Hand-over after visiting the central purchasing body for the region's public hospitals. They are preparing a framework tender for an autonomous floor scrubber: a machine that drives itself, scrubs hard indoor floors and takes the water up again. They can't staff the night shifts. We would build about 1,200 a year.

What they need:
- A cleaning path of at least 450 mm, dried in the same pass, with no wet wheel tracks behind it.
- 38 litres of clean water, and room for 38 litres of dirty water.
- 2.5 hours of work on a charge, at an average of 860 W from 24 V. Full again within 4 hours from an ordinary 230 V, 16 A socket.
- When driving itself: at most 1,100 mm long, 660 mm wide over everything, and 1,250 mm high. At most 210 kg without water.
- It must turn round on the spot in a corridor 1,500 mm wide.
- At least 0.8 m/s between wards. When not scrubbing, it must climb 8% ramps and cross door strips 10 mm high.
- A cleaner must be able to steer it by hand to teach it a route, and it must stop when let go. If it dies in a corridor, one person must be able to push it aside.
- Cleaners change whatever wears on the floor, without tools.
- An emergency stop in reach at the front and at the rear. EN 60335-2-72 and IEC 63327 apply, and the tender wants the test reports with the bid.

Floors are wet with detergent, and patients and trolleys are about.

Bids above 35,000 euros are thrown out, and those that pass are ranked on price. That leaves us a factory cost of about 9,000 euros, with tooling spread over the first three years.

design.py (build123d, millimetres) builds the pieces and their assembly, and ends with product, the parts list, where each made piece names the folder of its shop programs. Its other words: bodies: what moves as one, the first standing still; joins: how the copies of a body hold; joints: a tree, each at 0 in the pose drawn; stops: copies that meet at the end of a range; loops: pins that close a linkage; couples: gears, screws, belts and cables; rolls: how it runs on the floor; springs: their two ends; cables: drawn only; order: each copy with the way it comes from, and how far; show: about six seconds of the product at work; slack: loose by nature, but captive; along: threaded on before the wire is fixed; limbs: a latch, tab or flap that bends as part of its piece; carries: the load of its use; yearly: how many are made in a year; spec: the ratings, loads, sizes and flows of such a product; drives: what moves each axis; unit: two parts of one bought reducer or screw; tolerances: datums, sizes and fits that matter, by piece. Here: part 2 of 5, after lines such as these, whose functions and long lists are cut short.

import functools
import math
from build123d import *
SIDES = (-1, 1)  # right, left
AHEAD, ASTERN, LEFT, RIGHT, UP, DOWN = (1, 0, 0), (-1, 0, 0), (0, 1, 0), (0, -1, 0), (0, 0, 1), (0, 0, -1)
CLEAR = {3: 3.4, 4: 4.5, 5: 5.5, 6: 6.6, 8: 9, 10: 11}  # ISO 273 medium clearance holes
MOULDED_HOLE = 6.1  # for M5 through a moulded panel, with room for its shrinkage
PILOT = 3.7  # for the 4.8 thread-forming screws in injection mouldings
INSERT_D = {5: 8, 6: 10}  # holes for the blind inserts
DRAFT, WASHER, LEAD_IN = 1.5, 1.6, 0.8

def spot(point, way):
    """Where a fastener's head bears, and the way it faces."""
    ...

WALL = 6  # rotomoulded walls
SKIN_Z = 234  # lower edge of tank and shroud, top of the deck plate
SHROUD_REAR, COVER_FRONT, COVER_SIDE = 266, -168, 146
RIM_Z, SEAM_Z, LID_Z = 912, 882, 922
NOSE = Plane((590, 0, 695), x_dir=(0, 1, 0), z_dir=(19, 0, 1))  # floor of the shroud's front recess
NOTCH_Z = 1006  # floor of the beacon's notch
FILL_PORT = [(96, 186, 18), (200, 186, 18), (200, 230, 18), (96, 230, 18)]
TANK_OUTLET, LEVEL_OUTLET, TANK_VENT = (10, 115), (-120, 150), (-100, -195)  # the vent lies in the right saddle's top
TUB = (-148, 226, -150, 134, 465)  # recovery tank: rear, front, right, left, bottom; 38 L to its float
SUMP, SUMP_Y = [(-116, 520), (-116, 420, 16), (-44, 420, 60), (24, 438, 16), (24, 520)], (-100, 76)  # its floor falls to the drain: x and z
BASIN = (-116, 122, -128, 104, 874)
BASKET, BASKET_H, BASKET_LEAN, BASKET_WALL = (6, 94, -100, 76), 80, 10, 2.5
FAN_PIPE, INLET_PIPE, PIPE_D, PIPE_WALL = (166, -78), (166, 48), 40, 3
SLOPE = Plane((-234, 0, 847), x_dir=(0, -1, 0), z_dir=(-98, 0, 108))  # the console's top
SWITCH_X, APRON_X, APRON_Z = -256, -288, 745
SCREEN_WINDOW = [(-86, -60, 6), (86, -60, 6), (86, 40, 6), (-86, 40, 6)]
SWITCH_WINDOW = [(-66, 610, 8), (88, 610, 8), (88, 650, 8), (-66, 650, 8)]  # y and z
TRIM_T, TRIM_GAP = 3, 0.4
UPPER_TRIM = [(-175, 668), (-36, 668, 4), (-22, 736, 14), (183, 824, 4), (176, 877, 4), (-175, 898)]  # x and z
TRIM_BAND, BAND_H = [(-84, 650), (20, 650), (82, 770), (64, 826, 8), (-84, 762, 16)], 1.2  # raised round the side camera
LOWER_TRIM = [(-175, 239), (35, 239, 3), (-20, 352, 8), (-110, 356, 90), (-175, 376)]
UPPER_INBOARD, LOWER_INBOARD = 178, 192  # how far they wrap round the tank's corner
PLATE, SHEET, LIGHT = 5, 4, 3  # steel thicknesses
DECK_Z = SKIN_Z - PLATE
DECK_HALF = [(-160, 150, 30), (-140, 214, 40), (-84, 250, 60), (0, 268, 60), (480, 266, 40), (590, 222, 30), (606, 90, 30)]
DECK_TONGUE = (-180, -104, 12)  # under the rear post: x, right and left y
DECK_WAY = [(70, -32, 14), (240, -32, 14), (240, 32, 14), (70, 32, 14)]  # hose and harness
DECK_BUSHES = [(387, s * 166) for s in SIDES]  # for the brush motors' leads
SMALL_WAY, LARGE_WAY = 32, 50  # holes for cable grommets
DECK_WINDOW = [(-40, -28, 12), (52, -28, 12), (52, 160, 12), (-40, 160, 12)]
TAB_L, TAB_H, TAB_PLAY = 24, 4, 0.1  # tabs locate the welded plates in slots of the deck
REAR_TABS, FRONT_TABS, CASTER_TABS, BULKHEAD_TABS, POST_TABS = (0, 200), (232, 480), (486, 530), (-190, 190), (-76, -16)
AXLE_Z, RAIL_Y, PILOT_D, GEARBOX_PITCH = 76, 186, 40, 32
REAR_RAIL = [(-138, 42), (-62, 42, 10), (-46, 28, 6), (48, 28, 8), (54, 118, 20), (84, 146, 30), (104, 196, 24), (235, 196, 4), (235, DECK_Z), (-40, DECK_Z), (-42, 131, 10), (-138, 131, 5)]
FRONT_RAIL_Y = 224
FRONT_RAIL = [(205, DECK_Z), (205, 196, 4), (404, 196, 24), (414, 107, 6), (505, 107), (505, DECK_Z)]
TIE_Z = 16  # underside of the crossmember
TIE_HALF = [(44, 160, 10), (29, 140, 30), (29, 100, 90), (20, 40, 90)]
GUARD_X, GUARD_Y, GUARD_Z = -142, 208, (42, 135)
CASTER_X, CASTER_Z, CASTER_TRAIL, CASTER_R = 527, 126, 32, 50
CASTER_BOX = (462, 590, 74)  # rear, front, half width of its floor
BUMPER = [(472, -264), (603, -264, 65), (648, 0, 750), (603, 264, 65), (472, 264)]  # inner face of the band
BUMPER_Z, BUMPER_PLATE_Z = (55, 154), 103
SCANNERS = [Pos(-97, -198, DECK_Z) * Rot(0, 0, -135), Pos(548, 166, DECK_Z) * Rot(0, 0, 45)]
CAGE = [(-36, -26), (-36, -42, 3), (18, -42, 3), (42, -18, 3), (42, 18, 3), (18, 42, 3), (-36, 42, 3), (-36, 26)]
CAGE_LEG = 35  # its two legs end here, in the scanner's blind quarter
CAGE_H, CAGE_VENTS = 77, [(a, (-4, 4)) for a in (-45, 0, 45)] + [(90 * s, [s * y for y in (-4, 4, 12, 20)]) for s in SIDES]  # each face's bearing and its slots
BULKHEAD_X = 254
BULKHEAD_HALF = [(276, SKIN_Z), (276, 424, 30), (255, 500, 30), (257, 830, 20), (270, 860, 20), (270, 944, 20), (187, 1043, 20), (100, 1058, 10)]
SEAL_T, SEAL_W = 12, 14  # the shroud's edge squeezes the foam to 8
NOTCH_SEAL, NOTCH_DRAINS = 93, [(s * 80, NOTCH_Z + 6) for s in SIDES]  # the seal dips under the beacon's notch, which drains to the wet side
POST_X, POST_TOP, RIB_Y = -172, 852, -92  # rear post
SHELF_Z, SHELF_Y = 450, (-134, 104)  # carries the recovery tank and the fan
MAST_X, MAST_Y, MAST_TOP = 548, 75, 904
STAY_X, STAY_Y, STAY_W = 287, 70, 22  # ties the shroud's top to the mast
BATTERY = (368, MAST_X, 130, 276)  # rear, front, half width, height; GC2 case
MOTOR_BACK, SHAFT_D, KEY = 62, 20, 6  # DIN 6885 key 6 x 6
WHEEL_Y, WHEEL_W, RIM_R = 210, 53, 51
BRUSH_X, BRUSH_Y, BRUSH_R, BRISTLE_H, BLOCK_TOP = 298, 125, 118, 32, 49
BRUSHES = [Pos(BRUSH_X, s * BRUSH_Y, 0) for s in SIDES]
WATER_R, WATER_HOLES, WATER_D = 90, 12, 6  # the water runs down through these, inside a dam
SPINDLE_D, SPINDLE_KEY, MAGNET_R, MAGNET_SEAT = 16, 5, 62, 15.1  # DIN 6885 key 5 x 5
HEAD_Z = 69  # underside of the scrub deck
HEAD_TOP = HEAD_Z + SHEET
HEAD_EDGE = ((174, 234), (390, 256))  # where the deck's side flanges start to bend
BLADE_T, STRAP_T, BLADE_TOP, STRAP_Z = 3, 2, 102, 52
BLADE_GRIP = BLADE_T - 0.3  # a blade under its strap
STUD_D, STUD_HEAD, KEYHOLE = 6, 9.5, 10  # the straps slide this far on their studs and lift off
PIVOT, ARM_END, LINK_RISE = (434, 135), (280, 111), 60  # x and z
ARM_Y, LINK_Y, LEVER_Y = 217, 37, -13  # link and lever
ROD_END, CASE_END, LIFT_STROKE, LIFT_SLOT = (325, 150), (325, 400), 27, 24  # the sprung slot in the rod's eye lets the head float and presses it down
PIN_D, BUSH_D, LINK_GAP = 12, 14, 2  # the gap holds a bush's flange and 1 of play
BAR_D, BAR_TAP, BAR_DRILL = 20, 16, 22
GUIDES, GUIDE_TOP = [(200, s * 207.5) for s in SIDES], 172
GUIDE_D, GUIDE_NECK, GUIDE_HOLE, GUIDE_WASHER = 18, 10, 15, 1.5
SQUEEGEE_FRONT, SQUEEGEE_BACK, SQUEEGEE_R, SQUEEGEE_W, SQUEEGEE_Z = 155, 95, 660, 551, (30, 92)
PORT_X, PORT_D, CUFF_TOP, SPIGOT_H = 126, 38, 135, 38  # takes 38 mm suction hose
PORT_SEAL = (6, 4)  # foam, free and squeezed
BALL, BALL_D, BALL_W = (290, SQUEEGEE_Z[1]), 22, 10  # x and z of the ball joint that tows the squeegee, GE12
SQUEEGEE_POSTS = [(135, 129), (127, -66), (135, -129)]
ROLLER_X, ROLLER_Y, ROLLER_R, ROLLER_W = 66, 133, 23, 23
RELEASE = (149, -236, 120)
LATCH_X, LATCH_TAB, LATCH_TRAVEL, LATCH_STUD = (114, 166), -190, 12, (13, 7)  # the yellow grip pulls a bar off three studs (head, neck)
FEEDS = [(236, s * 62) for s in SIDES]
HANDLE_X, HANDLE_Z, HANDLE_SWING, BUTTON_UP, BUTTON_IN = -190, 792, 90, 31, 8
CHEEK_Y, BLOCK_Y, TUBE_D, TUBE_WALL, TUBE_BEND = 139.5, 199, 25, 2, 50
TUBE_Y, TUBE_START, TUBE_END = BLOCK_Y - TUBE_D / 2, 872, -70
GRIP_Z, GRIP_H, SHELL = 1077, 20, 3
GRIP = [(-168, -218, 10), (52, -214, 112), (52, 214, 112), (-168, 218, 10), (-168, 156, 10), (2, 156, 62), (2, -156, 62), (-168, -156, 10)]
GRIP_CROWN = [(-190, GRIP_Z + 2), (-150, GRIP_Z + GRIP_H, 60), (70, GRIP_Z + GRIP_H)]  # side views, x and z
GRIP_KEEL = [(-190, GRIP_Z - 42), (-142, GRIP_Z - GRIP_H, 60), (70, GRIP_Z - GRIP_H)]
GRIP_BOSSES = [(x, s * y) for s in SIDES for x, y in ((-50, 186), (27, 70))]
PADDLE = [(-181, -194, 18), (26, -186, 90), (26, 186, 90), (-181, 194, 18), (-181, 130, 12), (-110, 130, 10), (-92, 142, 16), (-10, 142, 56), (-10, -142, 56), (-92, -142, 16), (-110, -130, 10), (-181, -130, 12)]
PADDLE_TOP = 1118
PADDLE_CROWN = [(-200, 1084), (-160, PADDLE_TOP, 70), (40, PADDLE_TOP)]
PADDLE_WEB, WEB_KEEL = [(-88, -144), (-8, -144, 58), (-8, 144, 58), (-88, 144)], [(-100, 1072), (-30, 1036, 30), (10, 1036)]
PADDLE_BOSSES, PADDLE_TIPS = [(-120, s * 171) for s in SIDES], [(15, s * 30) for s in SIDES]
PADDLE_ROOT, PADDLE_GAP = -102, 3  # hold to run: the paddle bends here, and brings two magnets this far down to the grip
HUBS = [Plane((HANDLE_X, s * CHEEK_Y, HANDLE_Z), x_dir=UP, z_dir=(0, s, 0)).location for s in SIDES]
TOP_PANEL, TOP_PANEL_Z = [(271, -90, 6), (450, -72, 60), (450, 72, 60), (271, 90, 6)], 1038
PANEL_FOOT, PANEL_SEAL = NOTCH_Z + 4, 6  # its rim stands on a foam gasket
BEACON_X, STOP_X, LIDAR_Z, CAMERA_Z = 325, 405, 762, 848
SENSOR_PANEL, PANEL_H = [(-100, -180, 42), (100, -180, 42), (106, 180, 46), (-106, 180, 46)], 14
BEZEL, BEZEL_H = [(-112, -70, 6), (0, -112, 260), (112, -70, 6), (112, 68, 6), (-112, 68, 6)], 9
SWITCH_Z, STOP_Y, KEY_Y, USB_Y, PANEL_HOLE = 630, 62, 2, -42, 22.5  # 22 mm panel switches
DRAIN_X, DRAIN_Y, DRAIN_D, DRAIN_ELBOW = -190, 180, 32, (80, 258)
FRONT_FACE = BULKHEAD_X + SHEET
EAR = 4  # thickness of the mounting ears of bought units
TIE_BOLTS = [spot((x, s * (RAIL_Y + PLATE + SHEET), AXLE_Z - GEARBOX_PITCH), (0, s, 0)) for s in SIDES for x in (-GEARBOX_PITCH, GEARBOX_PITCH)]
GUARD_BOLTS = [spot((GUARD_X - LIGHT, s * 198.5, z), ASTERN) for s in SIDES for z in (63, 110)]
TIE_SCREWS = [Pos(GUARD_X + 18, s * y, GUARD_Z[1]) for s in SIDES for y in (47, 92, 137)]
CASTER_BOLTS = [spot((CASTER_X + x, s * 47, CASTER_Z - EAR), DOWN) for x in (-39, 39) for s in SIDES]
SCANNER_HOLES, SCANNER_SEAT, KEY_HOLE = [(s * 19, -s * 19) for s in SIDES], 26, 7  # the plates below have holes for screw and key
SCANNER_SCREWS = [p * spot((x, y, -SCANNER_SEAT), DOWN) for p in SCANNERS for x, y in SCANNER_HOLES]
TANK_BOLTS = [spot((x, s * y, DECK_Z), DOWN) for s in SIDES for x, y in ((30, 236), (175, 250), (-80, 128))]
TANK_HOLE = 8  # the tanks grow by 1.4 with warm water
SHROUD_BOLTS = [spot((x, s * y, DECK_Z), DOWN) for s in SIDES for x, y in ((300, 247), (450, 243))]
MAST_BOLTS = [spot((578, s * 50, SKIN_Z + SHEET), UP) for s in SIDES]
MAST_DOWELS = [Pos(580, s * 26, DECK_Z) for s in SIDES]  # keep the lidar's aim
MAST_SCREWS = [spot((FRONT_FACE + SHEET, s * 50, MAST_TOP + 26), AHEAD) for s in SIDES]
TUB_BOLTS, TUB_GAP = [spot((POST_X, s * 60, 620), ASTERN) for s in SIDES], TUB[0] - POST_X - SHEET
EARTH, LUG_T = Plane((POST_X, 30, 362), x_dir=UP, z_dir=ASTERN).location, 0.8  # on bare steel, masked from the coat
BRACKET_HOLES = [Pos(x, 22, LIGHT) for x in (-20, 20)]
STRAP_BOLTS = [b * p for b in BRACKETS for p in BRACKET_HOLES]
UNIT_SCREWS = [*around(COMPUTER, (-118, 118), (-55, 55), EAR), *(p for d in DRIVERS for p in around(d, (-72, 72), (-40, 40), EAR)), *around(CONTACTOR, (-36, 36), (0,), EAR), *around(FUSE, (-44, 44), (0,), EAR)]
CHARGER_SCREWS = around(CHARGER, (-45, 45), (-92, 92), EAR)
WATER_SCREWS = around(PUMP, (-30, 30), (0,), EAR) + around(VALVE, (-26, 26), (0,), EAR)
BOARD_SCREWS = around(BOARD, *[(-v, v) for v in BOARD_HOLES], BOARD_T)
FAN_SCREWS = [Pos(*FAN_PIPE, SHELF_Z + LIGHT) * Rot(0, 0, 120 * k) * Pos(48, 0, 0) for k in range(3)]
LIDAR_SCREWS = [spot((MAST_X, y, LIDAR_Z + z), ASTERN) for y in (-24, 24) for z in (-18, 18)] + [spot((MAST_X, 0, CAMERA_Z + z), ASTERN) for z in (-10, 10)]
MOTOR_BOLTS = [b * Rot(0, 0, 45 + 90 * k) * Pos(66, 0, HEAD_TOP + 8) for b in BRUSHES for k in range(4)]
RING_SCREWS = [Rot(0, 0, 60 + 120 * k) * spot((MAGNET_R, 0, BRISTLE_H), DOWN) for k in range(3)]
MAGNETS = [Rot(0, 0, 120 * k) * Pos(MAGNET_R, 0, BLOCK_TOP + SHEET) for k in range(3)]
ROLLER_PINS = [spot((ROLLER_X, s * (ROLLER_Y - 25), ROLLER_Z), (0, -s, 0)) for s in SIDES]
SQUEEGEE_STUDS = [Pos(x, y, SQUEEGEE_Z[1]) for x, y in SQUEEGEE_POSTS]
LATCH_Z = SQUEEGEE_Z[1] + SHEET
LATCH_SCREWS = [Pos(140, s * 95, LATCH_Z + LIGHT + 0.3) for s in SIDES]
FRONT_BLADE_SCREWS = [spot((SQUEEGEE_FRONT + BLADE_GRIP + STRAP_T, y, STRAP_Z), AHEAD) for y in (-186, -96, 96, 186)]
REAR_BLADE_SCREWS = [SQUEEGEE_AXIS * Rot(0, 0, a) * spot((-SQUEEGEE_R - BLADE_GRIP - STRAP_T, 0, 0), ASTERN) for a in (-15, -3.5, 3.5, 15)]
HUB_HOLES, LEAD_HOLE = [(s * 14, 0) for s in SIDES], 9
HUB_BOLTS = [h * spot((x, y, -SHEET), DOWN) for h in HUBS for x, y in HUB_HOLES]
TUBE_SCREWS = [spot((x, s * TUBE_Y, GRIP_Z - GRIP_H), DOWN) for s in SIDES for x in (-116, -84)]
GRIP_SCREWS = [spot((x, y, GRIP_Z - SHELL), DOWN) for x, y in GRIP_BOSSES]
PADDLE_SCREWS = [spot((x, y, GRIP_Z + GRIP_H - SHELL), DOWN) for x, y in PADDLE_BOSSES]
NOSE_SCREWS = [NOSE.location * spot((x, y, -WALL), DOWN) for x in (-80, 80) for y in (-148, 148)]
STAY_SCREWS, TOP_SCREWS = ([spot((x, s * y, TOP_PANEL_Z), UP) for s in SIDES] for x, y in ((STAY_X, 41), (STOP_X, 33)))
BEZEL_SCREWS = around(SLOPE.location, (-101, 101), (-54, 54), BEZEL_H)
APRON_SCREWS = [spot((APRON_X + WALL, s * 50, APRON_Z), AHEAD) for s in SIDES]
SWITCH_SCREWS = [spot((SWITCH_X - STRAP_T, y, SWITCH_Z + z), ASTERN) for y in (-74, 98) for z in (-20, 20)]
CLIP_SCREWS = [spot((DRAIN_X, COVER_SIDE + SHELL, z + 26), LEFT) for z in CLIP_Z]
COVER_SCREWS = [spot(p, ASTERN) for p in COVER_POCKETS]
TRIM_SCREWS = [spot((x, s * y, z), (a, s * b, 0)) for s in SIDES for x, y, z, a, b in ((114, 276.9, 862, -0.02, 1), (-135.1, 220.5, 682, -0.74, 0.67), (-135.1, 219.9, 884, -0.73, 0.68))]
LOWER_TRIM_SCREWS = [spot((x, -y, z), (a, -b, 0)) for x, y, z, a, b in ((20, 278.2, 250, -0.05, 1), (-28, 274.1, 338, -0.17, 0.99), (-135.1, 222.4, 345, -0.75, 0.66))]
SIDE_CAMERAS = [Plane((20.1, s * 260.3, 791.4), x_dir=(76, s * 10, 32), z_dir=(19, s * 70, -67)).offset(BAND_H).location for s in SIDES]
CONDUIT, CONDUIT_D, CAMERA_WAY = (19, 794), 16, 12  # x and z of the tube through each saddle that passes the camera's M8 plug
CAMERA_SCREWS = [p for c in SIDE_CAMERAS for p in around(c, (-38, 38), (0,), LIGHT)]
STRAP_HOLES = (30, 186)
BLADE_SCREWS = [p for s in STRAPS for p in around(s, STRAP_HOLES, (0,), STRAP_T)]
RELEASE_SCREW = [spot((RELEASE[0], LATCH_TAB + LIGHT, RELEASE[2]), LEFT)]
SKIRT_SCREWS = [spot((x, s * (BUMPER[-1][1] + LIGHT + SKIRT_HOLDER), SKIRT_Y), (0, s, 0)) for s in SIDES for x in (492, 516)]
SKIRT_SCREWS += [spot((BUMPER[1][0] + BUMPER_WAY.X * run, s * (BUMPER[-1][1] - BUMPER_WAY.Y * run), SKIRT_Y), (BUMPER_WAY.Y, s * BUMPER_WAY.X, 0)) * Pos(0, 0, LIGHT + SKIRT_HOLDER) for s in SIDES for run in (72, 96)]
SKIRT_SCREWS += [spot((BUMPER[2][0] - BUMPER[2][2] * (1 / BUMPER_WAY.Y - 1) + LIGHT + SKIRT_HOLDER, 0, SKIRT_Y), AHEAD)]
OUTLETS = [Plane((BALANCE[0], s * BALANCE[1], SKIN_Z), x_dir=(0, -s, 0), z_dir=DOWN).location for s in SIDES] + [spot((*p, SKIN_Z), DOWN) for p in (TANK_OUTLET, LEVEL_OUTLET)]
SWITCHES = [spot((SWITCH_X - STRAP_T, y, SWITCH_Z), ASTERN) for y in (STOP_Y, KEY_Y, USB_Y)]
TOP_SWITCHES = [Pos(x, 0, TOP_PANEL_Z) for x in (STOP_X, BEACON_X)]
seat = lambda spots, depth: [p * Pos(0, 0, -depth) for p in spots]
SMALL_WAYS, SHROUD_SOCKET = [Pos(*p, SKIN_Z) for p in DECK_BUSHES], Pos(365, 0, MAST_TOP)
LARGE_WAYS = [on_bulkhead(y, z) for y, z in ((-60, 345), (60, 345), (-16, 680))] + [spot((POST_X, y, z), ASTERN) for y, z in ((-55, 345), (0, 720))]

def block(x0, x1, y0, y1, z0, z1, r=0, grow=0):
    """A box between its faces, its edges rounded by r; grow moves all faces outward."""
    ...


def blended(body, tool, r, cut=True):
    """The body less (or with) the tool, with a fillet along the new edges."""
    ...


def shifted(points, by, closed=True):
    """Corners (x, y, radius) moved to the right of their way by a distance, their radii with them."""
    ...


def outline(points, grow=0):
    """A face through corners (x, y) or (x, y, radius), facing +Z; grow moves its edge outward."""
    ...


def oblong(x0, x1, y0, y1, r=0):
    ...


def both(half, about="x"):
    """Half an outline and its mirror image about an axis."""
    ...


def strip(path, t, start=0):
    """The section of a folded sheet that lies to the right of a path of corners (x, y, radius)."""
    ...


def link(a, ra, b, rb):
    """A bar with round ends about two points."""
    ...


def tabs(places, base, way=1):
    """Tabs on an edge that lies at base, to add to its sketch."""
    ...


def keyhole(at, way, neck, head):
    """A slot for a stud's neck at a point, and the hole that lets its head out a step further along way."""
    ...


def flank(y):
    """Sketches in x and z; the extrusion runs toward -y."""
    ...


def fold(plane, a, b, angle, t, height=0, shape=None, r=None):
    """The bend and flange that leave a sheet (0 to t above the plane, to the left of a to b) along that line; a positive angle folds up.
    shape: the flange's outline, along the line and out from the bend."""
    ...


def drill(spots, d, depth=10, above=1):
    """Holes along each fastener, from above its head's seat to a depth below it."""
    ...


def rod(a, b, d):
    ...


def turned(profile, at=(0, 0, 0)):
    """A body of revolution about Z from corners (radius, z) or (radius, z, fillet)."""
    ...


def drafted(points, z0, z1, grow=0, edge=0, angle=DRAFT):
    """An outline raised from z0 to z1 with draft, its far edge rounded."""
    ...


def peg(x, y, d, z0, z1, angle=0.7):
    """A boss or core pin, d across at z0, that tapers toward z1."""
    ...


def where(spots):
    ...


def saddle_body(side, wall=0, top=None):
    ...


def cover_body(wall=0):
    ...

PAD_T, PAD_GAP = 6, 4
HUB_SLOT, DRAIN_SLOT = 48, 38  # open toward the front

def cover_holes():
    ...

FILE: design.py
def make_rear_cover():
    with BuildPart() as cover:
        add(cover_body())
        add(cover_body(WALL), mode=Mode.SUBTRACT)
        split(bisect_by=Plane.YZ.offset(COVER_FRONT), keep=Keep.BOTTOM)  # routed open
        extrude(SLOPE * outline(SCREEN_WINDOW), amount=WALL + 6, both=True, mode=Mode.SUBTRACT)
        extrude(Plane.YZ.offset(SWITCH_X) * outline(SWITCH_WINDOW), amount=WALL + 2, both=True, mode=Mode.SUBTRACT)
        add([block(HANDLE_X, 0, -200, 200, HANDLE_Z - HUB_SLOT / 2, HANDLE_Z + HUB_SLOT / 2), block(DRAIN_X, 0, DRAIN_ELBOW[0] - DRAIN_SLOT / 2, DRAIN_ELBOW[0] + DRAIN_SLOT / 2, 277, 324)], mode=Mode.SUBTRACT)
        add([hole for p, d, depth in cover_holes() for hole in drill([p], d, depth, 3)], mode=Mode.SUBTRACT)
    return cover.part


def trim_prism(points, inboard):
    """A trim's outline, drawn out from the tank with draft."""
    return flank(0) * drafted(points, inboard, 290, (270 - inboard) * math.tan(math.radians(3)), angle=3)


def trim(points, inboard, side, holes=(), windows=()):
    with BuildPart() as cover:
        add(saddle_body(-1, -TRIM_GAP - TRIM_T, RIM_Z))
        if points == UPPER_TRIM:
            add(saddle_body(-1, -TRIM_GAP - TRIM_T - BAND_H, RIM_Z).intersect(trim_prism(TRIM_BAND, inboard)).solid())
        add(trim_prism(points, inboard), mode=Mode.INTERSECT)
        add(saddle_body(-1, -TRIM_GAP, RIM_Z), mode=Mode.SUBTRACT)
        if holes:
            add(drill(holes, CLEAR[5], 9) + drill(windows, CAMERA_WAY, 9), mode=Mode.SUBTRACT)
        if side > 0:
            mirror(about=Plane.XZ, mode=Mode.REPLACE)
    return cover.part


def make_right_upper_trim():
    return trim(UPPER_TRIM, UPPER_INBOARD, -1, TRIM_SCREWS[:3] + CAMERA_SCREWS[:2], SIDE_CAMERAS[:1])


def make_left_upper_trim():
    return trim(UPPER_TRIM, UPPER_INBOARD, 1, TRIM_SCREWS[:3] + CAMERA_SCREWS[:2], SIDE_CAMERAS[:1])


def make_lower_trim():
    return trim(LOWER_TRIM, LOWER_INBOARD, -1, LOWER_TRIM_SCREWS)


# ---------------------------------------------------------------- injection mouldings
def bosses(places, z0, z1, deep, d=10, pilot=PILOT):
    """Screw bosses from a wall at z0 to z1, and their pilot holes."""
    return [peg(x, y, d, z0, z1) for x, y in places], [peg(x, y, pilot, z1, z1 + math.copysign(deep, z0 - z1), 0.5) for x, y in places]


LIDAR_V, CAMERA_V = 66, 152  # up the sensor panel


def make_sensor_panel():
    posts, pilots = bosses(where(NOSE.location.inverse() * p for p in NOSE_SCREWS), PANEL_H - 2, 0, PANEL_H - SHELL)
    with BuildPart() as panel:
        add([drafted(SENSOR_PANEL, 0, PANEL_H, edge=6), turned([(0, 8), (55, 8), (48, 30, 4), (0, 30)], (0, LIDAR_V, 0))])
        add([drafted(SENSOR_PANEL, 0, PANEL_H - SHELL, -SHELL, 3), turned([(0, 6), (52.5, 6), (45.8, 27, 1.5), (0, 27)], (0, LIDAR_V, 0))], mode=Mode.SUBTRACT)
        add(posts)
        add(pilots + [rod((0, LIDAR_V, 20), (0, LIDAR_V, 31), 77)], mode=Mode.SUBTRACT)
        extrude(outline(oblong(-14, 14, CAMERA_V - 21, CAMERA_V + 20, 13)), amount=PANEL_H, mode=Mode.SUBTRACT)
    return panel.part


def make_top_panel():
    posts = where(STAY_SCREWS + TOP_SCREWS)
    with BuildPart() as panel:
        add(drafted(TOP_PANEL, PANEL_FOOT, TOP_PANEL_Z, edge=5))
        add(drafted(TOP_PANEL, PANEL_FOOT, TOP_PANEL_Z - SHELL, -SHELL, 2), mode=Mode.SUBTRACT)
        add([peg(x, y, 11.5, TOP_PANEL_Z - 2, NOTCH_Z) for x, y in posts])
        add([peg(x, y, MOULDED_HOLE, NOTCH_Z, TOP_PANEL_Z + 1, 0.55) for x, y in posts] + drill(TOP_SWITCHES, PANEL_HOLE, SHELL + 1), mode=Mode.SUBTRACT)
    return panel.part


def make_panel_gasket():
    with BuildPart() as gasket:
        with BuildSketch():
            add(outline(TOP_PANEL, 1))
            add(outline(TOP_PANEL, -7), mode=Mode.SUBTRACT)
        extrude(amount=PANEL_SEAL)
    return gasket.part


SCREEN, KEY_TAILS = (156, 88, -10), [(0, -65), (95, -13)]
KEYPADS = [((-44, 44, -90, -62), [(-29, -76, 22, 18), (0, -78, 26, 22), (29, -76, 22, 18)]), ((85, 105, -16, 33), [(95, 22, 16, 18), (95, 1, 16, 18)])]  # each foil and its keys


def make_display_bezel():
    corners = where(SLOPE.location.inverse() * p for p in BEZEL_SCREWS)
    with BuildPart() as bezel:
        add(drafted(BEZEL, 0, BEZEL_H, edge=3))
        add(drafted(BEZEL, 0, BEZEL_H - SHELL, -SHELL), mode=Mode.SUBTRACT)
        add([peg(x, y, 10, BEZEL_H - 1, 0) for x, y in corners])
        add([block(x - 5, x + 5, y - 1, y + 1, 0, BEZEL_H) for x, y in KEY_TAILS], mode=Mode.SUBTRACT)  # for the keypads' tails
        add([peg(x, y, MOULDED_HOLE, 0, BEZEL_H + 1) for x, y in corners], mode=Mode.SUBTRACT)
        extrude(outline(oblong(-SCREEN[0] / 2, SCREEN[0] / 2, SCREEN[2] - SCREEN[1] / 2, SCREEN[2] + SCREEN[1] / 2, 2)), amount=BEZEL_H, mode=Mode.SUBTRACT)
    return bezel.part


APRON, APRON_AT = oblong(-108, 108, -35, 37, 8), Plane((APRON_X, 0, APRON_Z), x_dir=RIGHT, z_dir=ASTERN)


def apron_body(wall=0):
    bow = 600  # radius of its face
    return drafted(APRON, 0, 20, -wall).intersect(rod((0, -50, 17 - bow), (0, 50, 17 - bow), 2 * (bow - wall))).solid()


def make_console_apron():
    posts, pilots = bosses(where(APRON_AT.location.inverse() * p for p in APRON_SCREWS), 13, 0, 11)
    with BuildPart() as apron:
        add(apron_body())
        add(apron_body(SHELL), mode=Mode.SUBTRACT)
        add(posts)
        add(pilots, mode=Mode.SUBTRACT)
    return apron.part


def beyond(path, way, by=0):
    """What lies above (1) or below (-1) a side view's line, which is moved inward by a distance."""
    line = shifted(path, way * by, False)
    return Solid.extrude(flank(300) * outline([*line, (line[-1][0], line[-1][1] + way * 200), (line[0][0], line[0][1] + way * 200)]), (0, -600, 0))


def grip_body(way, wall=0):
    """Half of the grip, above (1) or below (-1) its seam."""
    return blended(drafted(GRIP, GRIP_Z, GRIP_Z + way * 46, -wall), beyond(GRIP_CROWN if way > 0 else GRIP_KEEL, way, wall), 8 - wall)


def tube_slots():
    """Where the tubes enter the lower shell."""
    return [drafted([(-178, y - 15), (-140, y - 15), (-133, y - 7), (-133, y + 7), (-140, y + 15), (-178, y + 15)], GRIP_Z, GRIP_Z - 46, angle=3) for y in (-TUBE_Y, TUBE_Y)]


def tube_notches():
    return [Solid.extrude(Plane.YZ.offset(-174) * outline([(y - 13, GRIP_Z), (y + 13, GRIP_Z), (y + 6, GRIP_Z + 7.5), (y - 6, GRIP_Z + 7.5)]), (11, 0, 0)) for y in (-TUBE_Y, TUBE_Y)]


def make_lower_grip():
    bottom = GRIP_Z - GRIP_H
    with BuildPart() as grip:
        add(grip_body(-1))
        add(grip_body(-1, SHELL), mode=Mode.SUBTRACT)
        add([peg(x, y, 16, bottom + 1, GRIP_Z) for x, y in GRIP_BOSSES] + [peg(x, y, 11, bottom + 1, GRIP_Z - TUBE_D / 2) for x, y in where(TUBE_SCREWS)])
        add([peg(x, y, 10.6, bottom - 1, GRIP_Z - SHELL) for x, y in GRIP_BOSSES], mode=Mode.SUBTRACT)
        add(tube_slots(), mode=Mode.SUBTRACT)
        add(drill(GRIP_SCREWS, CLEAR[5], SHELL + 1) + [peg(x, y, CLEAR[5], GRIP_Z - TUBE_D / 2, bottom - 1) for x, y in where(TUBE_SCREWS)], mode=Mode.SUBTRACT)
    return grip.part


def make_upper_grip():
    posts, pilots = bosses(GRIP_BOSSES, GRIP_Z + GRIP_H - 1, GRIP_Z, GRIP_H - SHELL)
    with BuildPart() as grip:
        add(grip_body(1))
        add(grip_body(1, SHELL), mode=Mode.SUBTRACT)
        add(posts)
        add(pilots + drill(PADDLE_SCREWS, CLEAR[5], SHELL + 1), mode=Mode.SUBTRACT)
        add(tube_notches(), mode=Mode.SUBTRACT)
    return grip.part


def make_grip_paddle():
    posts, pilots = bosses(PADDLE_BOSSES, PADDLE_TOP - 1, GRIP_Z + GRIP_H, 17)
    tips, pockets = bosses(PADDLE_TIPS, PADDLE_TOP - 1, GRIP_Z + GRIP_H + PADDLE_GAP, 14, 10.4, 6.15)
    web = drafted(shifted(PADDLE_WEB, 0, False) + shifted(PADDLE_WEB, 3.4, False)[::-1], PADDLE_TOP - 1, 1030, angle=0.55).cut(beyond(WEB_KEEL, -1))
    with BuildPart() as paddle:
        extrude(Plane.XY.offset(GRIP_Z) * outline(PADDLE), amount=50)
        extrude(flank(0) * strip(PADDLE_CROWN, SHELL), amount=220, both=True, mode=Mode.INTERSECT)
        add([web, *posts, *tips])
        add(pilots + pockets, mode=Mode.SUBTRACT)
    return paddle.part


def make_lock_button():
    with BuildPart() as button:
        revolve(Plane.XZ * outline([(15, 0), (14.7, 9, 2.5), (0, 9), (0, 7), (3.95, 7), (4.02, 1), (6, 1), (6.1, 7), (12.7, 7), (13, 0)]), Axis.Z)
    return button.part


RELEASE_GRIP = [(-36, -8, 5), (0, -12, 40), (36, -8, 5), (36, 8, 5), (0, 12, 40), (-36, 8, 5)]


def make_release_grip():
    posts, pilots = bosses([(0, 0)], 19, 0, 17)
    with BuildPart() as grip:
        add(drafted(RELEASE_GRIP, 0, 20, edge=4))
        add(drafted(RELEASE_GRIP, 0, 17.5, -2.5, 1.5), mode=Mode.SUBTRACT)
        add(posts)
        add(pilots, mode=Mode.SUBTRACT)
    return grip.part


HOOK, HOOK_W, HOOK_WALL = [(-13, 0, 2), (13, 0, 2), (13, 26, 4), (72, 26, 6), (72, 40, 6), (-13, 42, 10)], 18, 3.5


def make_cord_hook(drilled=True):
    with BuildPart() as hook:
        add(drafted(HOOK, -HOOK_W / 2, HOOK_W / 2, edge=1.4, angle=0.6))
        add(drafted(HOOK, -HOOK_W / 2, HOOK_W / 2 - SHELL, -HOOK_WALL, angle=0.6), mode=Mode.SUBTRACT)
        if drilled:
            add(drill([spot((0, 0, 0), RIGHT)], CLEAR[5], 5), mode=Mode.SUBTRACT)
    return hook.part


def basket_slots():
    """Upright slots through the leaning wall."""
    x0, x1, y0, y1 = BASKET
    plans = [(x - 9, x + 9, y - 2, y + 2) for x in (x0 + 9, x1 - 9) for y in range(y0 + 28, y1 - 27, 12)]
    plans += [(x - 2, x + 2, y - 9, y + 9) for y in (y0 + 9, y1 - 9) for x in range(x0 + 32, x1 - 31, 12)]
    return [oblong(*plan) for plan in plans]


def basket_room(grow=0):
    return drafted(oblong(*BASKET, 22), BASIN[4] + BASKET_WALL, BASIN[4] - BASKET_H + BASKET_WALL - grow, 0.4 - BASKET_WALL + grow, angle=BASKET_LEAN)


def make_debris_basket():
    top, wall = BASIN[4], BASKET_WALL
    x0, x1, y0, y1 = BASKET
    with BuildPart() as basket:
        extrude(Plane.XY.offset(top) * outline(oblong(x0 - 10, x1 + 12, y0 - 12, y1 + 12, 14)), amount=wall)
        add(drafted(oblong(*BASKET, 22), top, top - BASKET_H, angle=BASKET_LEAN))
        add(basket_room(), mode=Mode.SUBTRACT)
        add([drafted(slot, top - BASKET_H - 1, top - 24, 0.6, angle=0.6) for slot in basket_slots()], mode=Mode.SUBTRACT)
        with BuildSketch(Plane.XY.offset(top - BASKET_H)):
            with Locations(((x0 + x1) / 2, (y0 + y1) / 2)), GridLocations(11, 12, 4, 11):
                Circle(2.5)
        extrude(amount=wall, mode=Mode.SUBTRACT)
    return basket.part


def make_fill_cover():  # its tether is left out
    (x0, y0, _), _, (x1, y1, _), _ = FILL_PORT
    with BuildPart() as cover:
        extrude(Plane.XY.offset(RIM_Z) * outline(FILL_PORT, 10), amount=4)
        add(drafted(FILL_PORT, RIM_Z, RIM_Z - 12, angle=1))
        add(drafted(FILL_PORT, RIM_Z - 12, RIM_Z, -4, angle=1), mode=Mode.SUBTRACT)
        extrude(flank((y0 + y1) / 2) * outline([(x0, RIM_Z + 3), (x1, RIM_Z + 3), (x1 - 26, RIM_Z + 26, 30), (x0 + 26, RIM_Z + 26, 30)]), amount=3, both=True)  # its handle
        add(drill([Pos(x0 + 20, y0 + 12, RIM_Z + 4)], 3, 5), mode=Mode.SUBTRACT)  # vent
    return cover.part


def squeegee_path(reach):
    """The squeegee's curved back, out to that y; it ends in short straights."""
    half = math.asin((reach - 10) / SQUEEGEE_R)
    apex = SQUEEGEE_BACK + SQUEEGEE_R - SQUEEGEE_R / math.cos(half)
    return [(apex + reach * math.tan(half), reach), (apex, 0, SQUEEGEE_R), (apex + reach * math.tan(half), -reach)]


SQUEEGEE_TIP, POST_NECK = 248, 7
SQUEEGEE = [(SQUEEGEE_FRONT, -SQUEEGEE_TIP, 4), (SQUEEGEE_FRONT, SQUEEGEE_TIP, 4), *((*p[:2], p[2] if len(p) > 2 else 4) for p in squeegee_path(SQUEEGEE_TIP))]


def make_squeegee_body(drilled=True):
    low, top = SQUEEGEE_Z
    with BuildPart() as body:
        add(drafted(SQUEEGEE, top, low, edge=2, angle=0.6))
        add(drafted(SQUEEGEE, top, low + SHELL, -SHELL, angle=0.6), mode=Mode.SUBTRACT)
        add([peg(PORT_X, 0, PORT_D + 1, low + 1, top - PORT_SEAL[1], 0.6)] + [peg(x, y, d, z0, z1, 0.6) for x, y in SQUEEGEE_POSTS for d, z0, z1 in ((23, low + 1, top - POST_NECK), (17, top - POST_NECK - 1, top))])
        add([peg(PORT_X, 0, PORT_D - 5, low, top, 0.6)] + [peg(x, y, 17, low, top - POST_NECK - SHELL, 0.6) for x, y in SQUEEGEE_POSTS], mode=Mode.SUBTRACT)
        add(drill(SQUEEGEE_STUDS, INSERT_D[6], POST_NECK + SHELL + 1), mode=Mode.SUBTRACT)
        if drilled:
            add(drill(FRONT_BLADE_SCREWS + REAR_BLADE_SCREWS, CLEAR[5], 10), mode=Mode.SUBTRACT)
    return body.part


def keyway(d, key, z0, z1):
    """DIN 6885 keyway in a hub, toward +x."""
    return block(0, d / 2 + key / 2 - 0.2, -key / 2, key / 2, z0, z1)


def make_wheel_hub():
    web = 36  # the web's inner face
    with BuildPart() as hub:
        revolve(Plane.XZ * outline([(10, 2 + LEAD_IN), (10 + LEAD_IN, 2), (15.5, 2), (15.9, web + 5, 1), (18.8, web + 5, 1), (19.2, web, 1), (46.5, web, 1), (47.3, 1), (RIM_R - 0.7, 1), (RIM_R, web + 2), (RIM_R - 0.4, 52), (44, 52), (43, web + 4, 2), (23, web + 4, 2), (22, 51, 1), (17.5, 51), (17, 45), (10, 45)]), Axis.Z)
        add([Rot(0, 0, 60 * k) * drafted(oblong(14.5, reach, -1.8, 1.8), top, low, angle=1) for k in range(6) for reach, top, low in ((48.5, web + 1, 10), (20.5, web + 6, web))])
        add(keyway(SHAFT_D, KEY, 0, 46), mode=Mode.SUBTRACT)
    return hub.part


def make_tyre():
    with BuildPart() as tyre:
        revolve(Plane.XZ * outline([(RIM_R - 0.7, 1), (RIM_R + 2, 0), (AXLE_Z - 0.6, 0, 3), (AXLE_Z, 38), (AXLE_Z - 0.3, WHEEL_W, 3), (RIM_R + 2, WHEEL_W), (RIM_R - 0.4, 52), (RIM_R, 38)]), Axis.Z)
    return tyre.part


HUB_Z = BLOCK_TOP + SHEET  # underside of the brush hub's flange

def make_brush_hub():
    with BuildPart() as hub:
        revolve(Plane.XZ * outline([(8, 36), (13.5, 36), (14, HUB_Z), (27, HUB_Z), (27.4, 38), (29.8, 38), (30.2, HUB_Z), (41.4, HUB_Z), (42, 34), (44.5, 34), (45, HUB_Z), (74, HUB_Z), (74, HUB_Z + 4), (14, HUB_Z + 4), (13.7, 64), (8 + LEAD_IN, 64), (8, 64 - LEAD_IN)]), Axis.Z)
        add([Rot(0, 0, 30 + 60 * k) * drafted(oblong(12, 29, -2, 2), HUB_Z + 1, 39, angle=1) for k in range(6)])
        add([Rot(0, 0, 120 * k) * drafted(oblong(43, 50, -4, 4), HUB_Z + 1, 42, angle=1) for k in range(3)])  # drive lugs
        add([keyway(SPINDLE_D, SPINDLE_KEY, 30, 70), *drill(MAGNETS, MAGNET_SEAT, 1, 5)], mode=Mode.SUBTRACT)
    return hub.part


WATER_WAYS = [Rot(0, 0, 360 / WATER_HOLES * k) * Pos(WATER_R, 0, BRISTLE_H + SHELL) for k in range(WATER_HOLES)]


def make_brush_block():
    low, dam = BRISTLE_H, WATER_R + WATER_D / 2 + 0.4
    with BuildPart() as disc:
        revolve(Plane.XZ * outline([(45.2, low), (BRUSH_R, low), (BRUSH_R - 0.3, 46), (BRUSH_R - 2.8, 46), (BRUSH_R - 3.1, low + 3), (dam + 2.6, low + 3), (dam + 2.3, 46), (dam + 0.3, 46), (dam, low + 3), (48.6, low + 3), (48.3, BLOCK_TOP), (45.5, BLOCK_TOP)]), Axis.Z)
        add([Rot(0, 0, 15 + 30 * k) * drafted(oblong(47, BRUSH_R - 1.5, -1.1, 1.1), low + 2, 44, angle=1) for k in range(12)])
        add([peg(x, y, 9, low + 2, BLOCK_TOP) for x, y in where(RING_SCREWS)])
        add([peg(x, y, CLEAR[3] + 0.3, BLOCK_TOP, low - 1, 0.5) for x, y in where(RING_SCREWS)] + drill(WATER_WAYS, WATER_D), mode=Mode.SUBTRACT)
        add([Rot(0, 0, 120 * k) * drafted(oblong(43, 51, -4.3, 4.3), BLOCK_TOP + 1, 41, angle=1) for k in range(3)], mode=Mode.SUBTRACT)
    return disc.part


def make_brush_ring():  # the magnets pull on it
    with BuildPart() as ring:
        with BuildSketch():
            Circle(72)
            Circle(52, mode=Mode.SUBTRACT)
            with Locations(*where(RING_SCREWS)):
                Circle(1.5, mode=Mode.SUBTRACT)
        extrude(amount=SHEET)
    return ring.part


# ---------------------------------------------------------------- frame: laser-cut and folded steel
def rounds(places, d):
    """Holes in a sketch."""
    return [Face(Wire.make_circle(d / 2, Plane((x, y, 0)))) for x, y in places]


def deck_slots():
    """A slot for each tab."""
    slot = lambda u, v, t: outline(oblong(u - TAB_L / 2, u + TAB_L / 2, v - t / 2, v + t / 2), TAB_PLAY)
    lengthwise = [(x, s * (y + PLATE / 2)) for xs, y in ((REAR_TABS, RAIL_Y), (FRONT_TABS, FRONT_RAIL_Y), (CASTER_TABS, CASTER_BOX[2] + PLATE)) for x in xs for s in SIDES]
    lengthwise.append((PIVOT[0], LINK_Y + 1.5 * PLATE + LINK_GAP))
    across = [Rot(0, 0, 90) * slot(y, -x - SHEET / 2, SHEET) for ys, x in ((BULKHEAD_TABS, BULKHEAD_X), (POST_TABS, POST_X)) for y in ys]
    cages = [Pos(0, 0, -DECK_Z) * p * slot(-8, s * (CAGE[-2][1] + LIGHT / 2), LIGHT + 0.4) for p in SCANNERS for s in SIDES]
    return [slot(x, y, PLATE) for x, y in lengthwise] + across + cages


def make_deck_plate():
    x, right, left = DECK_TONGUE
    edge = [*both(DECK_HALF), (DECK_HALF[0][0], right, 3), (x, right, 3), (x, left, 3), (DECK_HALF[0][0], left, 3)]
    with BuildPart() as plate:
        with BuildSketch(Plane.XY.offset(DECK_Z)):
            add(outline(edge))
            add([outline(DECK_WAY), outline(DECK_WINDOW), *rounds([(CASE_END[0], 4)], 64), *rounds([LEVEL_OUTLET, *where(OUTLETS[:2])], 38), *rounds(DECK_BUSHES, SMALL_WAY), *deck_slots()], mode=Mode.SUBTRACT)
            for spots, d in ((TANK_BOLTS, TANK_HOLE), (SHROUD_BOLTS, CLEAR[6]), (MAST_DOWELS, 6), (MAST_BOLTS + STRAP_BOLTS, 5), (SCANNER_SCREWS, 3), (WATER_SCREWS, 4)):
                add(rounds(where(spots), d), mode=Mode.SUBTRACT)
        extrude(amount=PLATE)
    return plate.part


def make_rear_rail():
    with BuildPart() as rail:
        with BuildSketch():
            add([outline(REAR_RAIL), *tabs(REAR_TABS, DECK_Z)])
            with Locations((0, AXLE_Z - 40)):
                SlotCenterToCenter(80, PILOT_D + 0.4, rotation=90, mode=Mode.SUBTRACT)  # the gearbox's pilot enters from below
            with Locations((0, AXLE_Z)), GridLocations(2 * GEARBOX_PITCH, 2 * GEARBOX_PITCH, 2, 2):
                Circle(CLEAR[8] / 2, mode=Mode.SUBTRACT)
        extrude(amount=PLATE)
    return rail.part


def flat(face, holes, t=PLATE):
    """A plate with round holes: (place, diameter) each."""
    with BuildPart() as plate:
        with BuildSketch():
            add(face)
            for place, d in holes:
                with Locations(place):
                    Circle(d / 2, mode=Mode.SUBTRACT)
        extrude(amount=t)
    return plate.part


def make_front_rail():
    return flat([outline(FRONT_RAIL), *tabs(FRONT_TABS, DECK_Z)], [(PIVOT, BUSH_D)])


def make_crossmember():
    y, plane = RAIL_Y + PLATE - SHEET, Plane.XY.offset(TIE_Z)
    side = both([(TIE_HALF[0][0], y), *TIE_HALF])
    with BuildPart() as tie:
        extrude(plane * outline(both(side, "y")), amount=SHEET)
        for s in SIDES:
            add(fold(plane, (s * TIE_HALF[0][0], s * y), (-s * TIE_HALF[0][0], s * y), 90, SHEET, 31))
        add(drill(TIE_BOLTS, CLEAR[8], SHEET), mode=Mode.SUBTRACT)
    return tie.part


def make_rear_guard():
    plane, (low, top) = Plane.YZ.offset(GUARD_X), GUARD_Z
    with BuildPart() as guard:
        extrude(plane * outline(both([(GUARD_Y, top - 2 * SHEET), (GUARD_Y, low, 4), (136, low, 12), (98, 84, 16)], "y")), amount=SHEET)
        add(fold(plane, (GUARD_Y, top - 2 * SHEET), (-GUARD_Y, top - 2 * SHEET), 90, SHEET, 22))
        rise = DECK_Z - top - SHEET
        add(fold(Plane.XY.offset(top - SHEET), (GUARD_X + 30, -101), (GUARD_X + 30, 182), 90, SHEET, shape=[(0, 0), (283, 0), (283, 22, 3), (108, 22, 26), (108, rise), (0, rise)]))
        for s in SIDES:
            extrude(plane * outline([(s * 141, 64, 3), (s * 169, 57, 5), (s * 169, 80, 8), (s * 148, 80, 5)]), amount=SHEET, mode=Mode.SUBTRACT)
        extrude(Plane.YZ.offset(GUARD_X + 30) * outline(oblong(-66, -42, 156, 208, 11)), amount=10, mode=Mode.SUBTRACT)
        add(drill(GUARD_BOLTS, CLEAR[8], LIGHT + SHEET) + drill(TIE_SCREWS, CLEAR[4], SHEET) + drill([Pos(*where(SCANNER_SCREWS)[1], top)], KEY_HOLE, SHEET), mode=Mode.SUBTRACT)
    return guard.part


def corner_guard(side):
    path = [(GUARD_X, -182), (GUARD_X, -GUARD_Y - 2, 3), (-88, -262, 3), (-84, -232)]
    with BuildPart() as guard:
        extrude(Plane.XY.offset(22) * strip(path, LIGHT), amount=105)
        extrude(Plane.YZ.offset(GUARD_X - 5) * outline(oblong(-GUARD_Y + 8, -170, 0, 45)), amount=6, mode=Mode.SUBTRACT)
        add(drill(GUARD_BOLTS[:2], CLEAR[8], LIGHT), mode=Mode.SUBTRACT)
        if side > 0:
            mirror(about=Plane.XZ, mode=Mode.REPLACE)
    return guard.part


def make_right_corner_guard():
    return corner_guard(-1)


def make_left_corner_guard():
    return corner_guard(1)


def make_caster_box():
    plane, (x0, x1, y) = Plane.XY.offset(CASTER_Z), CASTER_BOX
    with BuildPart() as box:
        extrude(plane * outline(oblong(x0, x1, -y, y)), amount=PLATE)
        for a, b in (((x1, y), (x0, y)), ((x0, -y), (x1, -y))):
            add(fold(plane, a, b, 90, PLATE, shape=oblong(0, x1 - x0, 0, DECK_Z - CASTER_Z - 2 * PLATE)))
        for wall in (y + 2 * PLATE, -y - PLATE):
            add([Solid.extrude(flank(wall) * tab, (0, -PLATE, 0)) for tab in tabs(CASTER_TABS, DECK_Z)])
        add(drill(CASTER_BOLTS, CLEAR[10], EAR + PLATE), mode=Mode.SUBTRACT)
    return box.part


def make_bumper_plate():
    inside = [(472, 92, 4), (596, 92, 20), (612, 0, 200), (596, -92, 20), (472, -92, 4)]
    with BuildPart() as plate:
        with BuildSketch(Plane.XY.offset(BUMPER_PLATE_Z)):
            add(outline([*BUMPER, *inside]))
            for s in SIDES:
                add(outline([(540, s * 112, 8), (590, s * 112, 6), (584, s * 160, 6), (540, s * 148, 6)]), mode=Mode.SUBTRACT)
            add(rounds(where(SCANNER_SCREWS[2:]), KEY_HOLE), mode=Mode.SUBTRACT)
        extrude(amount=SHEET)
    return plate.part


def make_bumper_band():
    low, top = BUMPER_Z
    with BuildPart() as band:
        extrude(Plane.XY.offset(low) * strip(BUMPER, LIGHT), amount=top - low)
        extrude(flank(0) * outline([(460, 134), (503, 134, 4), (503, 170), (460, 170)]), amount=300, both=True, mode=Mode.SUBTRACT)
        extrude(flank(0) * outline(oblong(484, 508, 113, 125, 5.9)), amount=300, both=True, mode=Mode.SUBTRACT)
        add(drill(SKIRT_SCREWS, CLEAR[6], 10), mode=Mode.SUBTRACT)
    return band.part


def make_scanner_cage():
    with BuildPart() as cage:
        extrude(strip(CAGE, LIGHT), amount=-CAGE_H)
        add([block(-8 - TAB_L / 2, -8 + TAB_L / 2, y, y + LIGHT, -1, TAB_H) for y in (CAGE[-2][1], CAGE[1][1] - LIGHT)])
        add([block(CAGE[0][0] + 1, 60, -60, 60, -CAGE_H, -42), *(block(-60, 0, *sorted((s * CAGE_LEG, s * 60)), -CAGE_H, -42) for s in SIDES)], mode=Mode.SUBTRACT)  # the scan's window
        add([Rot(0, 0, a) * block(40, 50, y - 1.6, y + 1.6, -16, -6) for a, ys in CAGE_VENTS for y in ys], mode=Mode.SUBTRACT)
    return cage.part


def make_scanner_guard():
    with BuildPart() as guard:
        extrude(Plane.XY.offset(-CAGE_H) * strip(CAGE, LIGHT), amount=-15)
    return guard.part


def local(spots):
    """Places on a plate that stands across the robot."""
    return [tuple(p.position)[1:] for p in spots]


def make_bulkhead():
    with BuildPart() as wall:
        with BuildSketch(Plane.YZ.offset(BULKHEAD_X)):
            add([outline(both(BULKHEAD_HALF, "y")), *tabs(BULKHEAD_TABS, SKIN_Z, -1)])
            for places, d in ((local(UNIT_SCREWS + MAST_SCREWS), 4), (local(BOARD_SCREWS), 3), (local(LARGE_WAYS[:3]), LARGE_WAY), (NOTCH_DRAINS, 12)):
                add(rounds(places, d), mode=Mode.SUBTRACT)
        extrude(amount=SHEET)
    return wall.part


def make_bulkhead_seal():
    edge = [(y, z + 3 * (k == 0), *r) for k, (y, z, *r) in enumerate(BULKHEAD_HALF[:-1])] + [(NOTCH_SEAL, BULKHEAD_HALF[-1][1], 2), (NOTCH_SEAL, NOTCH_Z), (0, NOTCH_Z)]
    with BuildPart() as seal:
        extrude(strip(edge, SEAL_W, -SEAL_W), amount=SEAL_T)
    return seal.part


def make_rear_post():
    plane, y = Plane.YZ.offset(POST_X), CHEEK_Y - 2 * SHEET
    right, left = DECK_TONGUE[1:]
    wing = lambda length: [(0, 0), (length, 0), (length, 26, 8), (0, 26, 8)]
    with BuildPart() as post:
        with BuildSketch(plane):
            add(outline([(right + 4, SKIN_Z), (left - 4, SKIN_Z), (left - 4, 345, 20), (48, 345, 4), (48, 374, 14), (100, 374, 14), (100, 345, 4), (y, 345, 4), (y, POST_TOP, 4), (-y, POST_TOP, 4), (-y, 690, 4), (right + 4, 640, 20)]))
            add(tabs(POST_TABS, SKIN_Z, -1))
            add([*rounds(local(LARGE_WAYS[3:]), LARGE_WAY), *rounds(local([*CHARGER_SCREWS, *COVER_SCREWS, EARTH]), 4), *rounds(local(TUB_BOLTS), CLEAR[6])], mode=Mode.SUBTRACT)
        extrude(amount=SHEET)
        add(fold(plane, (y, 366), (y, 820), -90, SHEET, shape=wing(454)))
        add(fold(plane, (-y, 820), (-y, 706), -90, SHEET, shape=wing(114)))
        add(drill(HUB_BOLTS, CLEAR[8], SHEET) + drill(HUBS, LEAD_HOLE, SHEET) + drill(seat(CLIP_SCREWS, SHELL), 4, 11), mode=Mode.SUBTRACT)
    return post.part


def make_post_rib():  # takes the handle's push
    return flat(outline([(POST_X, 300), (POST_X, 770), (POST_X - 10, 770, 3), (POST_X - 40, 690, 20), (POST_X - 40, 380, 20), (POST_X - 10, 300, 3)]), [])


def make_tank_shelf():
    plane, x0, x1 = Plane.XY.offset(SHELF_Z), POST_X + SHEET, BULKHEAD_X
    y0, y1 = SHELF_Y[0] + 2 * LIGHT, SHELF_Y[1] - 2 * LIGHT
    with BuildPart() as shelf:
        with BuildSketch(plane):
            add(outline(oblong(x0, x1, y0, y1)))
            add([*rounds([FAN_PIPE], PIPE_D - 6), *rounds([INLET_PIPE], 68), *rounds(where(FAN_SCREWS), CLEAR[4])], mode=Mode.SUBTRACT)
            add(outline(oblong(SUMP[0][0] - 4, 70, SUMP_Y[0] - 4, SUMP_Y[1] + 4, 12)), mode=Mode.SUBTRACT)  # for the sump; the fan comes out through here
        extrude(amount=LIGHT)
        for a, b in (((x1, y1), (x0, y1)), ((x0, y0), (x1, y0))):
            add(fold(plane, a, b, 90, LIGHT, TUB[4] - SHELF_Z - 2 * LIGHT))
    return shelf.part


def make_sensor_mast():
    path = [(FRONT_FACE + SHEET, MAST_TOP + 44), (FRONT_FACE + SHEET, MAST_TOP, 4), (MAST_X + SHEET, MAST_TOP, 8), (MAST_X + SHEET, SKIN_Z + SHEET, 4), (596, SKIN_Z + SHEET)]
    with BuildPart() as mast:
        extrude(flank(0) * strip(path, SHEET), amount=MAST_Y, both=True)
        add(drill(MAST_BOLTS, CLEAR[5], SHEET) + drill(LIDAR_SCREWS + MAST_SCREWS, CLEAR[4], SHEET), mode=Mode.SUBTRACT)
        add(drill([spot((MAST_X, 0, LIDAR_Z), ASTERN)], 24, SHEET) + drill([SHROUD_SOCKET], PANEL_HOLE, SHEET) + drill(seat(MAST_DOWELS, -PLATE - SHEET), 6, SHEET), mode=Mode.SUBTRACT)
    return mast.part


def make_shroud_stay():
    top = NOTCH_Z - WALL
    with BuildPart() as stay:
        extrude(Plane.YZ.offset(STAY_X) * strip([(-STAY_Y, MAST_TOP), (-STAY_Y, top, 2 * LIGHT), (STAY_Y, top, 2 * LIGHT), (STAY_Y, MAST_TOP)], LIGHT), amount=STAY_W / 2, both=True)
        add(drill(seat(STAY_SCREWS, TOP_PANEL_Z - top), 5, LIGHT), mode=Mode.SUBTRACT)
    return stay.part


def make_battery_bracket():
    with BuildPart() as bracket:
        extrude(Plane.YZ * strip([(40, 0), (0, 0, 6), (0, BATTERY[3] + PAD_GAP, 3), (-30, BATTERY[3] + PAD_GAP)], LIGHT), amount=40, both=True)
        add(drill(BRACKET_HOLES, CLEAR[5], LIGHT), mode=Mode.SUBTRACT)
    return bracket.part


def make_switch_plate():
    holes = [(tuple(p.position)[1:], d) for spots, d in ((SWITCHES, PANEL_HOLE), (SWITCH_SCREWS, CLEAR[5])) for p in spots]
    return flat(outline(oblong(-82, 106, SWITCH_Z - 29, SWITCH_Z + 29, 5)), holes, STRAP_T)


# ---------------------------------------------------------------- scrub head, lift and squeegee
def make_scrub_deck():
    plane, (rear, front) = Plane.XY.offset(HEAD_Z), HEAD_EDGE
    with BuildPart() as deck:
        with BuildSketch(plane):
            add(outline(both([rear, front, (400, 228, 6), (424, 168, 20)])))
            for places, d in ((where(BRUSHES), 40.4), (where(MOTOR_BOLTS) + GUIDES, CLEAR[6]), (FEEDS, CLEAR[10])):
                add(rounds(places, d), mode=Mode.SUBTRACT)
        extrude(amount=SHEET)
        add(fold(plane, front, rear, -90, SHEET, 25))
        add(fold(plane, (rear[0], -rear[1]), (front[0], -front[1]), -90, SHEET, 25))
        add(drill(BLADE_SCREWS, 5, 10), mode=Mode.SUBTRACT)
    return deck.part


def lug(base, eye, foot, more=()):
    """A plate that stands on z = base (or hangs from it), with a tapped eye."""
    way = math.copysign(14, eye[1] - base)
    return flat([outline([(eye[0] - foot, base), (eye[0] + foot, base), (eye[0] + 14, eye[1] + way, 12), (eye[0] - 14, eye[1] + way, 12)]), *more], [(eye, 10)])


def make_squeegee_lug():
    return lug(HEAD_TOP, BALL, 18)


def make_squeegee_drawbar():
    (x, z), foot = BALL, SQUEEGEE_Z[1] + SHEET
    return flat(outline([(174, foot), (238, foot, 6), (x - 16, z - 16, 20), (x + 16, z - 16, 15), (x + 16, z + 16, 15), (226, foot + 20, 40), (174, foot + 8, 4)]), [(BALL, BALL_D)])


def make_arm_lug():
    return lug(HEAD_TOP, ARM_END, 24)


def make_link_post():
    return lug(HEAD_TOP, (ARM_END[0], ARM_END[1] + LINK_RISE), 36)


def make_link_hanger():
    return lug(DECK_Z, (PIVOT[0], PIVOT[1] + LINK_RISE), 22, tabs(PIVOT[:1], DECK_Z))


def make_actuator_lug():
    x, z = CASE_END
    return flat(outline([(FRONT_FACE, z - 15), (x + 14, z - 14, 12), (x + 14, z + 14, 12), (FRONT_FACE, z + 60)]), [(CASE_END, 10)])


def make_lift_arm():
    return flat(link(PIVOT, 17, ARM_END, 14), [(PIVOT, BAR_D), (ARM_END, BUSH_D)])


def make_lift_lever():
    return flat(link(PIVOT, 19, ROD_END, 13), [(PIVOT, BAR_D), (ROD_END, 10)])


def make_upper_link():
    return flat(link(PIVOT, 14, ARM_END, 14), [(PIVOT, BUSH_D), (ARM_END, BUSH_D)])


def make_lift_bar():
    half = ARM_Y + PLATE
    with BuildPart() as bar:
        Cylinder(BAR_D / 2, 2 * half)
        add([turned([(0, s * half), (5, s * half), (5, s * (half - BAR_TAP)), (4.25, s * (half - BAR_TAP)), (4.25, s * (half - BAR_DRILL)), (0, s * (half - BAR_DRILL))]) for s in SIDES], mode=Mode.SUBTRACT)
    return bar.part


def side_blade(side):
    with BuildPart() as blade:
        extrude(outline([(-4, 14), (222, 40), (222, BLADE_TOP, 3), (-4, BLADE_TOP, 3)]), amount=BLADE_T)
        run = math.hypot(226, 26)
        add(fold(Plane.XY, (-4, 14), (222, 40), 35, BLADE_T, shape=[(0, 0), (run, 0), (run, 42, 3), (0, 10, 3)], r=6))
        add(drill([Pos(u, STRAP_Z, BLADE_T) for u in STRAP_HOLES], STUD_D + 0.4), mode=Mode.SUBTRACT)
        if side > 0:
            mirror(about=Plane.XZ, mode=Mode.REPLACE)
    return blade.part


def make_right_side_blade():
    return side_blade(-1)


def make_left_side_blade():
    return side_blade(1)


def strap(edge, studs):
    """A flat strap with a keyhole for each stud."""
    with BuildPart() as bar:
        with BuildSketch():
            add(outline(edge))
            add([keyhole(p, (KEYHOLE, 0), STUD_D, STUD_HEAD) for p in studs], mode=Mode.SUBTRACT)
        extrude(amount=STRAP_T)
    return bar.part


def make_blade_strap():
    return strap(oblong(-2, 218, -9, 9, 3), [(u, 0) for u in STRAP_HOLES])


def make_front_blade():
    with BuildPart() as blade:
        with BuildSketch():
            add(outline(oblong(2 - SQUEEGEE_W / 2, SQUEEGEE_W / 2 - 2, 0, 90)))
            with GridLocations(40, 0, 13, 1):
                Rectangle(6, 16, mode=Mode.SUBTRACT)  # water passes here
            add(rounds([(p.position.Y, STRAP_Z) for p in FRONT_BLADE_SCREWS], STUD_D + 0.4), mode=Mode.SUBTRACT)
        extrude(amount=BLADE_T)
    return blade.part


def make_front_blade_strap():
    return strap(oblong(-250, 250, STRAP_Z - 16, STRAP_Z + 16, 3), local(FRONT_BLADE_SCREWS))


def curved_strip(reach, t, start, z0, z1, holes):
    with BuildPart() as curved:
        extrude(Plane.XY.offset(z0) * strip(squeegee_path(reach), t, start), amount=z1 - z0)
        add(holes, mode=Mode.SUBTRACT)
    return curved.part


def make_rear_blade():
    return curved_strip(SQUEEGEE_W / 2 - 2, BLADE_T, 0, 0, 90, drill(REAR_BLADE_SCREWS, STUD_D + 0.4))


def make_rear_blade_strap():
    seats = [Plane(p.position, x_dir=p.z_axis.direction.cross(Vector(UP)), z_dir=p.z_axis.direction).offset(1) for p in REAR_BLADE_SCREWS]
    holes = [Solid.extrude(p * keyhole((0, 0), (KEYHOLE, 0), STUD_D, STUD_HEAD), p.z_dir * -5) for p in seats]
    return curved_strip(SQUEEGEE_W / 2 - 16, STRAP_T, BLADE_GRIP, STRAP_Z - 18, STRAP_Z + 18, holes)


def make_squeegee_carrier():
    plane, y, tab = Plane.XY.offset(SQUEEGEE_Z[1]), ROLLER_Y - SHEET, -RELEASE[1] - 2 * SHEET
    x0, x1 = ROLLER_X - 14, ROLLER_X + 14
    half = [(230, 14, 6), (166, 26, 10), (166, 172, 10), (218, 186, 12), (218, 222, 10), (164, 222, 3), (164, tab), (134, tab), (112, 160, 20), (106, y, 4), (x0, y), (x0, 100, 8), (96, 84, 20)]
    with BuildPart() as carrier:
        with BuildSketch(plane):
            add(outline(both(half)))
            for places, d in (([(PORT_X, 0)], PORT_D + 0.2), (SQUEEGEE_POSTS, LATCH_STUD[0] + 1), (GUIDES, GUIDE_HOLE), (where(LATCH_SCREWS), 5)):
                add(rounds(places, d), mode=Mode.SUBTRACT)
        extrude(amount=SHEET)
        for a, b in (((x1, y), (x0, y)), ((x0, -y), (x1, -y))):
            add(fold(plane, a, b, -90, SHEET, shape=[(0, 0), (28, 0), (28, 75, 12), (0, 75, 12)]))
        add(fold(plane, (134, -tab), (164, -tab), 90, SHEET, 30))
        add(drill(seat(ROLLER_PINS, 25), 10, SHEET) + drill([spot(RELEASE, RIGHT)], CLEAR[8], SHEET), mode=Mode.SUBTRACT)
    return carrier.part


def make_hose_spigot():
    with BuildPart() as tube:
        with BuildSketch():
            Circle(PORT_D / 2)
            Circle(PORT_D / 2 - TUBE_WALL, mode=Mode.SUBTRACT)
        extrude(amount=SPIGOT_H)
    return tube.part


def make_port_seal():
    return flat(rounds([(0, 0)], PORT_D + 8), [((0, 0), PORT_D - 7)], PORT_SEAL[0])


def make_latch_bar():
    plane, (x0, x1), end = Plane.XY.offset(LATCH_Z), LATCH_X, LATCH_TAB + 2 * LIGHT
    head, neck = LATCH_STUD
    with BuildPart() as bar:
        with BuildSketch(plane):
            add(outline([(x1, 156, 6), (x0, 156, 6), (x0, 38, 4), (150, 38, 10), (150, -26, 10), (x0, -26, 4), (x0, -142, 8), (134, -170, 8), (134, end), (x1, end)]))
            add([keyhole(p, (0, LATCH_TRAVEL), neck, head) for p in SQUEEGEE_POSTS], mode=Mode.SUBTRACT)
            add([link((x, y), STUD_D / 2 + 0.2, (x, y + LATCH_TRAVEL - 0.2), STUD_D / 2 + 0.2) for x, y in where(LATCH_SCREWS)], mode=Mode.SUBTRACT)
        extrude(amount=LIGHT)
        add(fold(plane, (134, end), (x1, end), 90, LIGHT, 26))
        add(drill(RELEASE_SCREW, CLEAR[5], LIGHT), mode=Mode.SUBTRACT)
    return bar.part


GUIDE_L, GUIDE_TAP, GUIDE_DRILL, GUIDE_CHAMFER = GUIDE_TOP - HEAD_TOP, 12, 16, 0.5
GUIDE_RING, GUIDE_STEP = 13, 35  # the ring is the carrier's lower stop, the pin's shoulder its upper one
FLOAT_DROP, FLOAT_RISE = SQUEEGEE_Z[1] - HEAD_TOP - GUIDE_RING, HEAD_TOP + GUIDE_STEP - SQUEEGEE_Z[1] - SHEET
FLOAT = [round(math.degrees(math.atan2(h, BALL[0] - GUIDES[0][0] + r)), 1) for h, r in ((-FLOAT_DROP, 10), (FLOAT_RISE, GUIDE_D / 2))]  # the blades sink 10 and rise 20
ROCK = round(math.degrees(math.atan2(FLOAT_DROP, GUIDES[1][1] + 10)), 2)  # their tips rock by 7
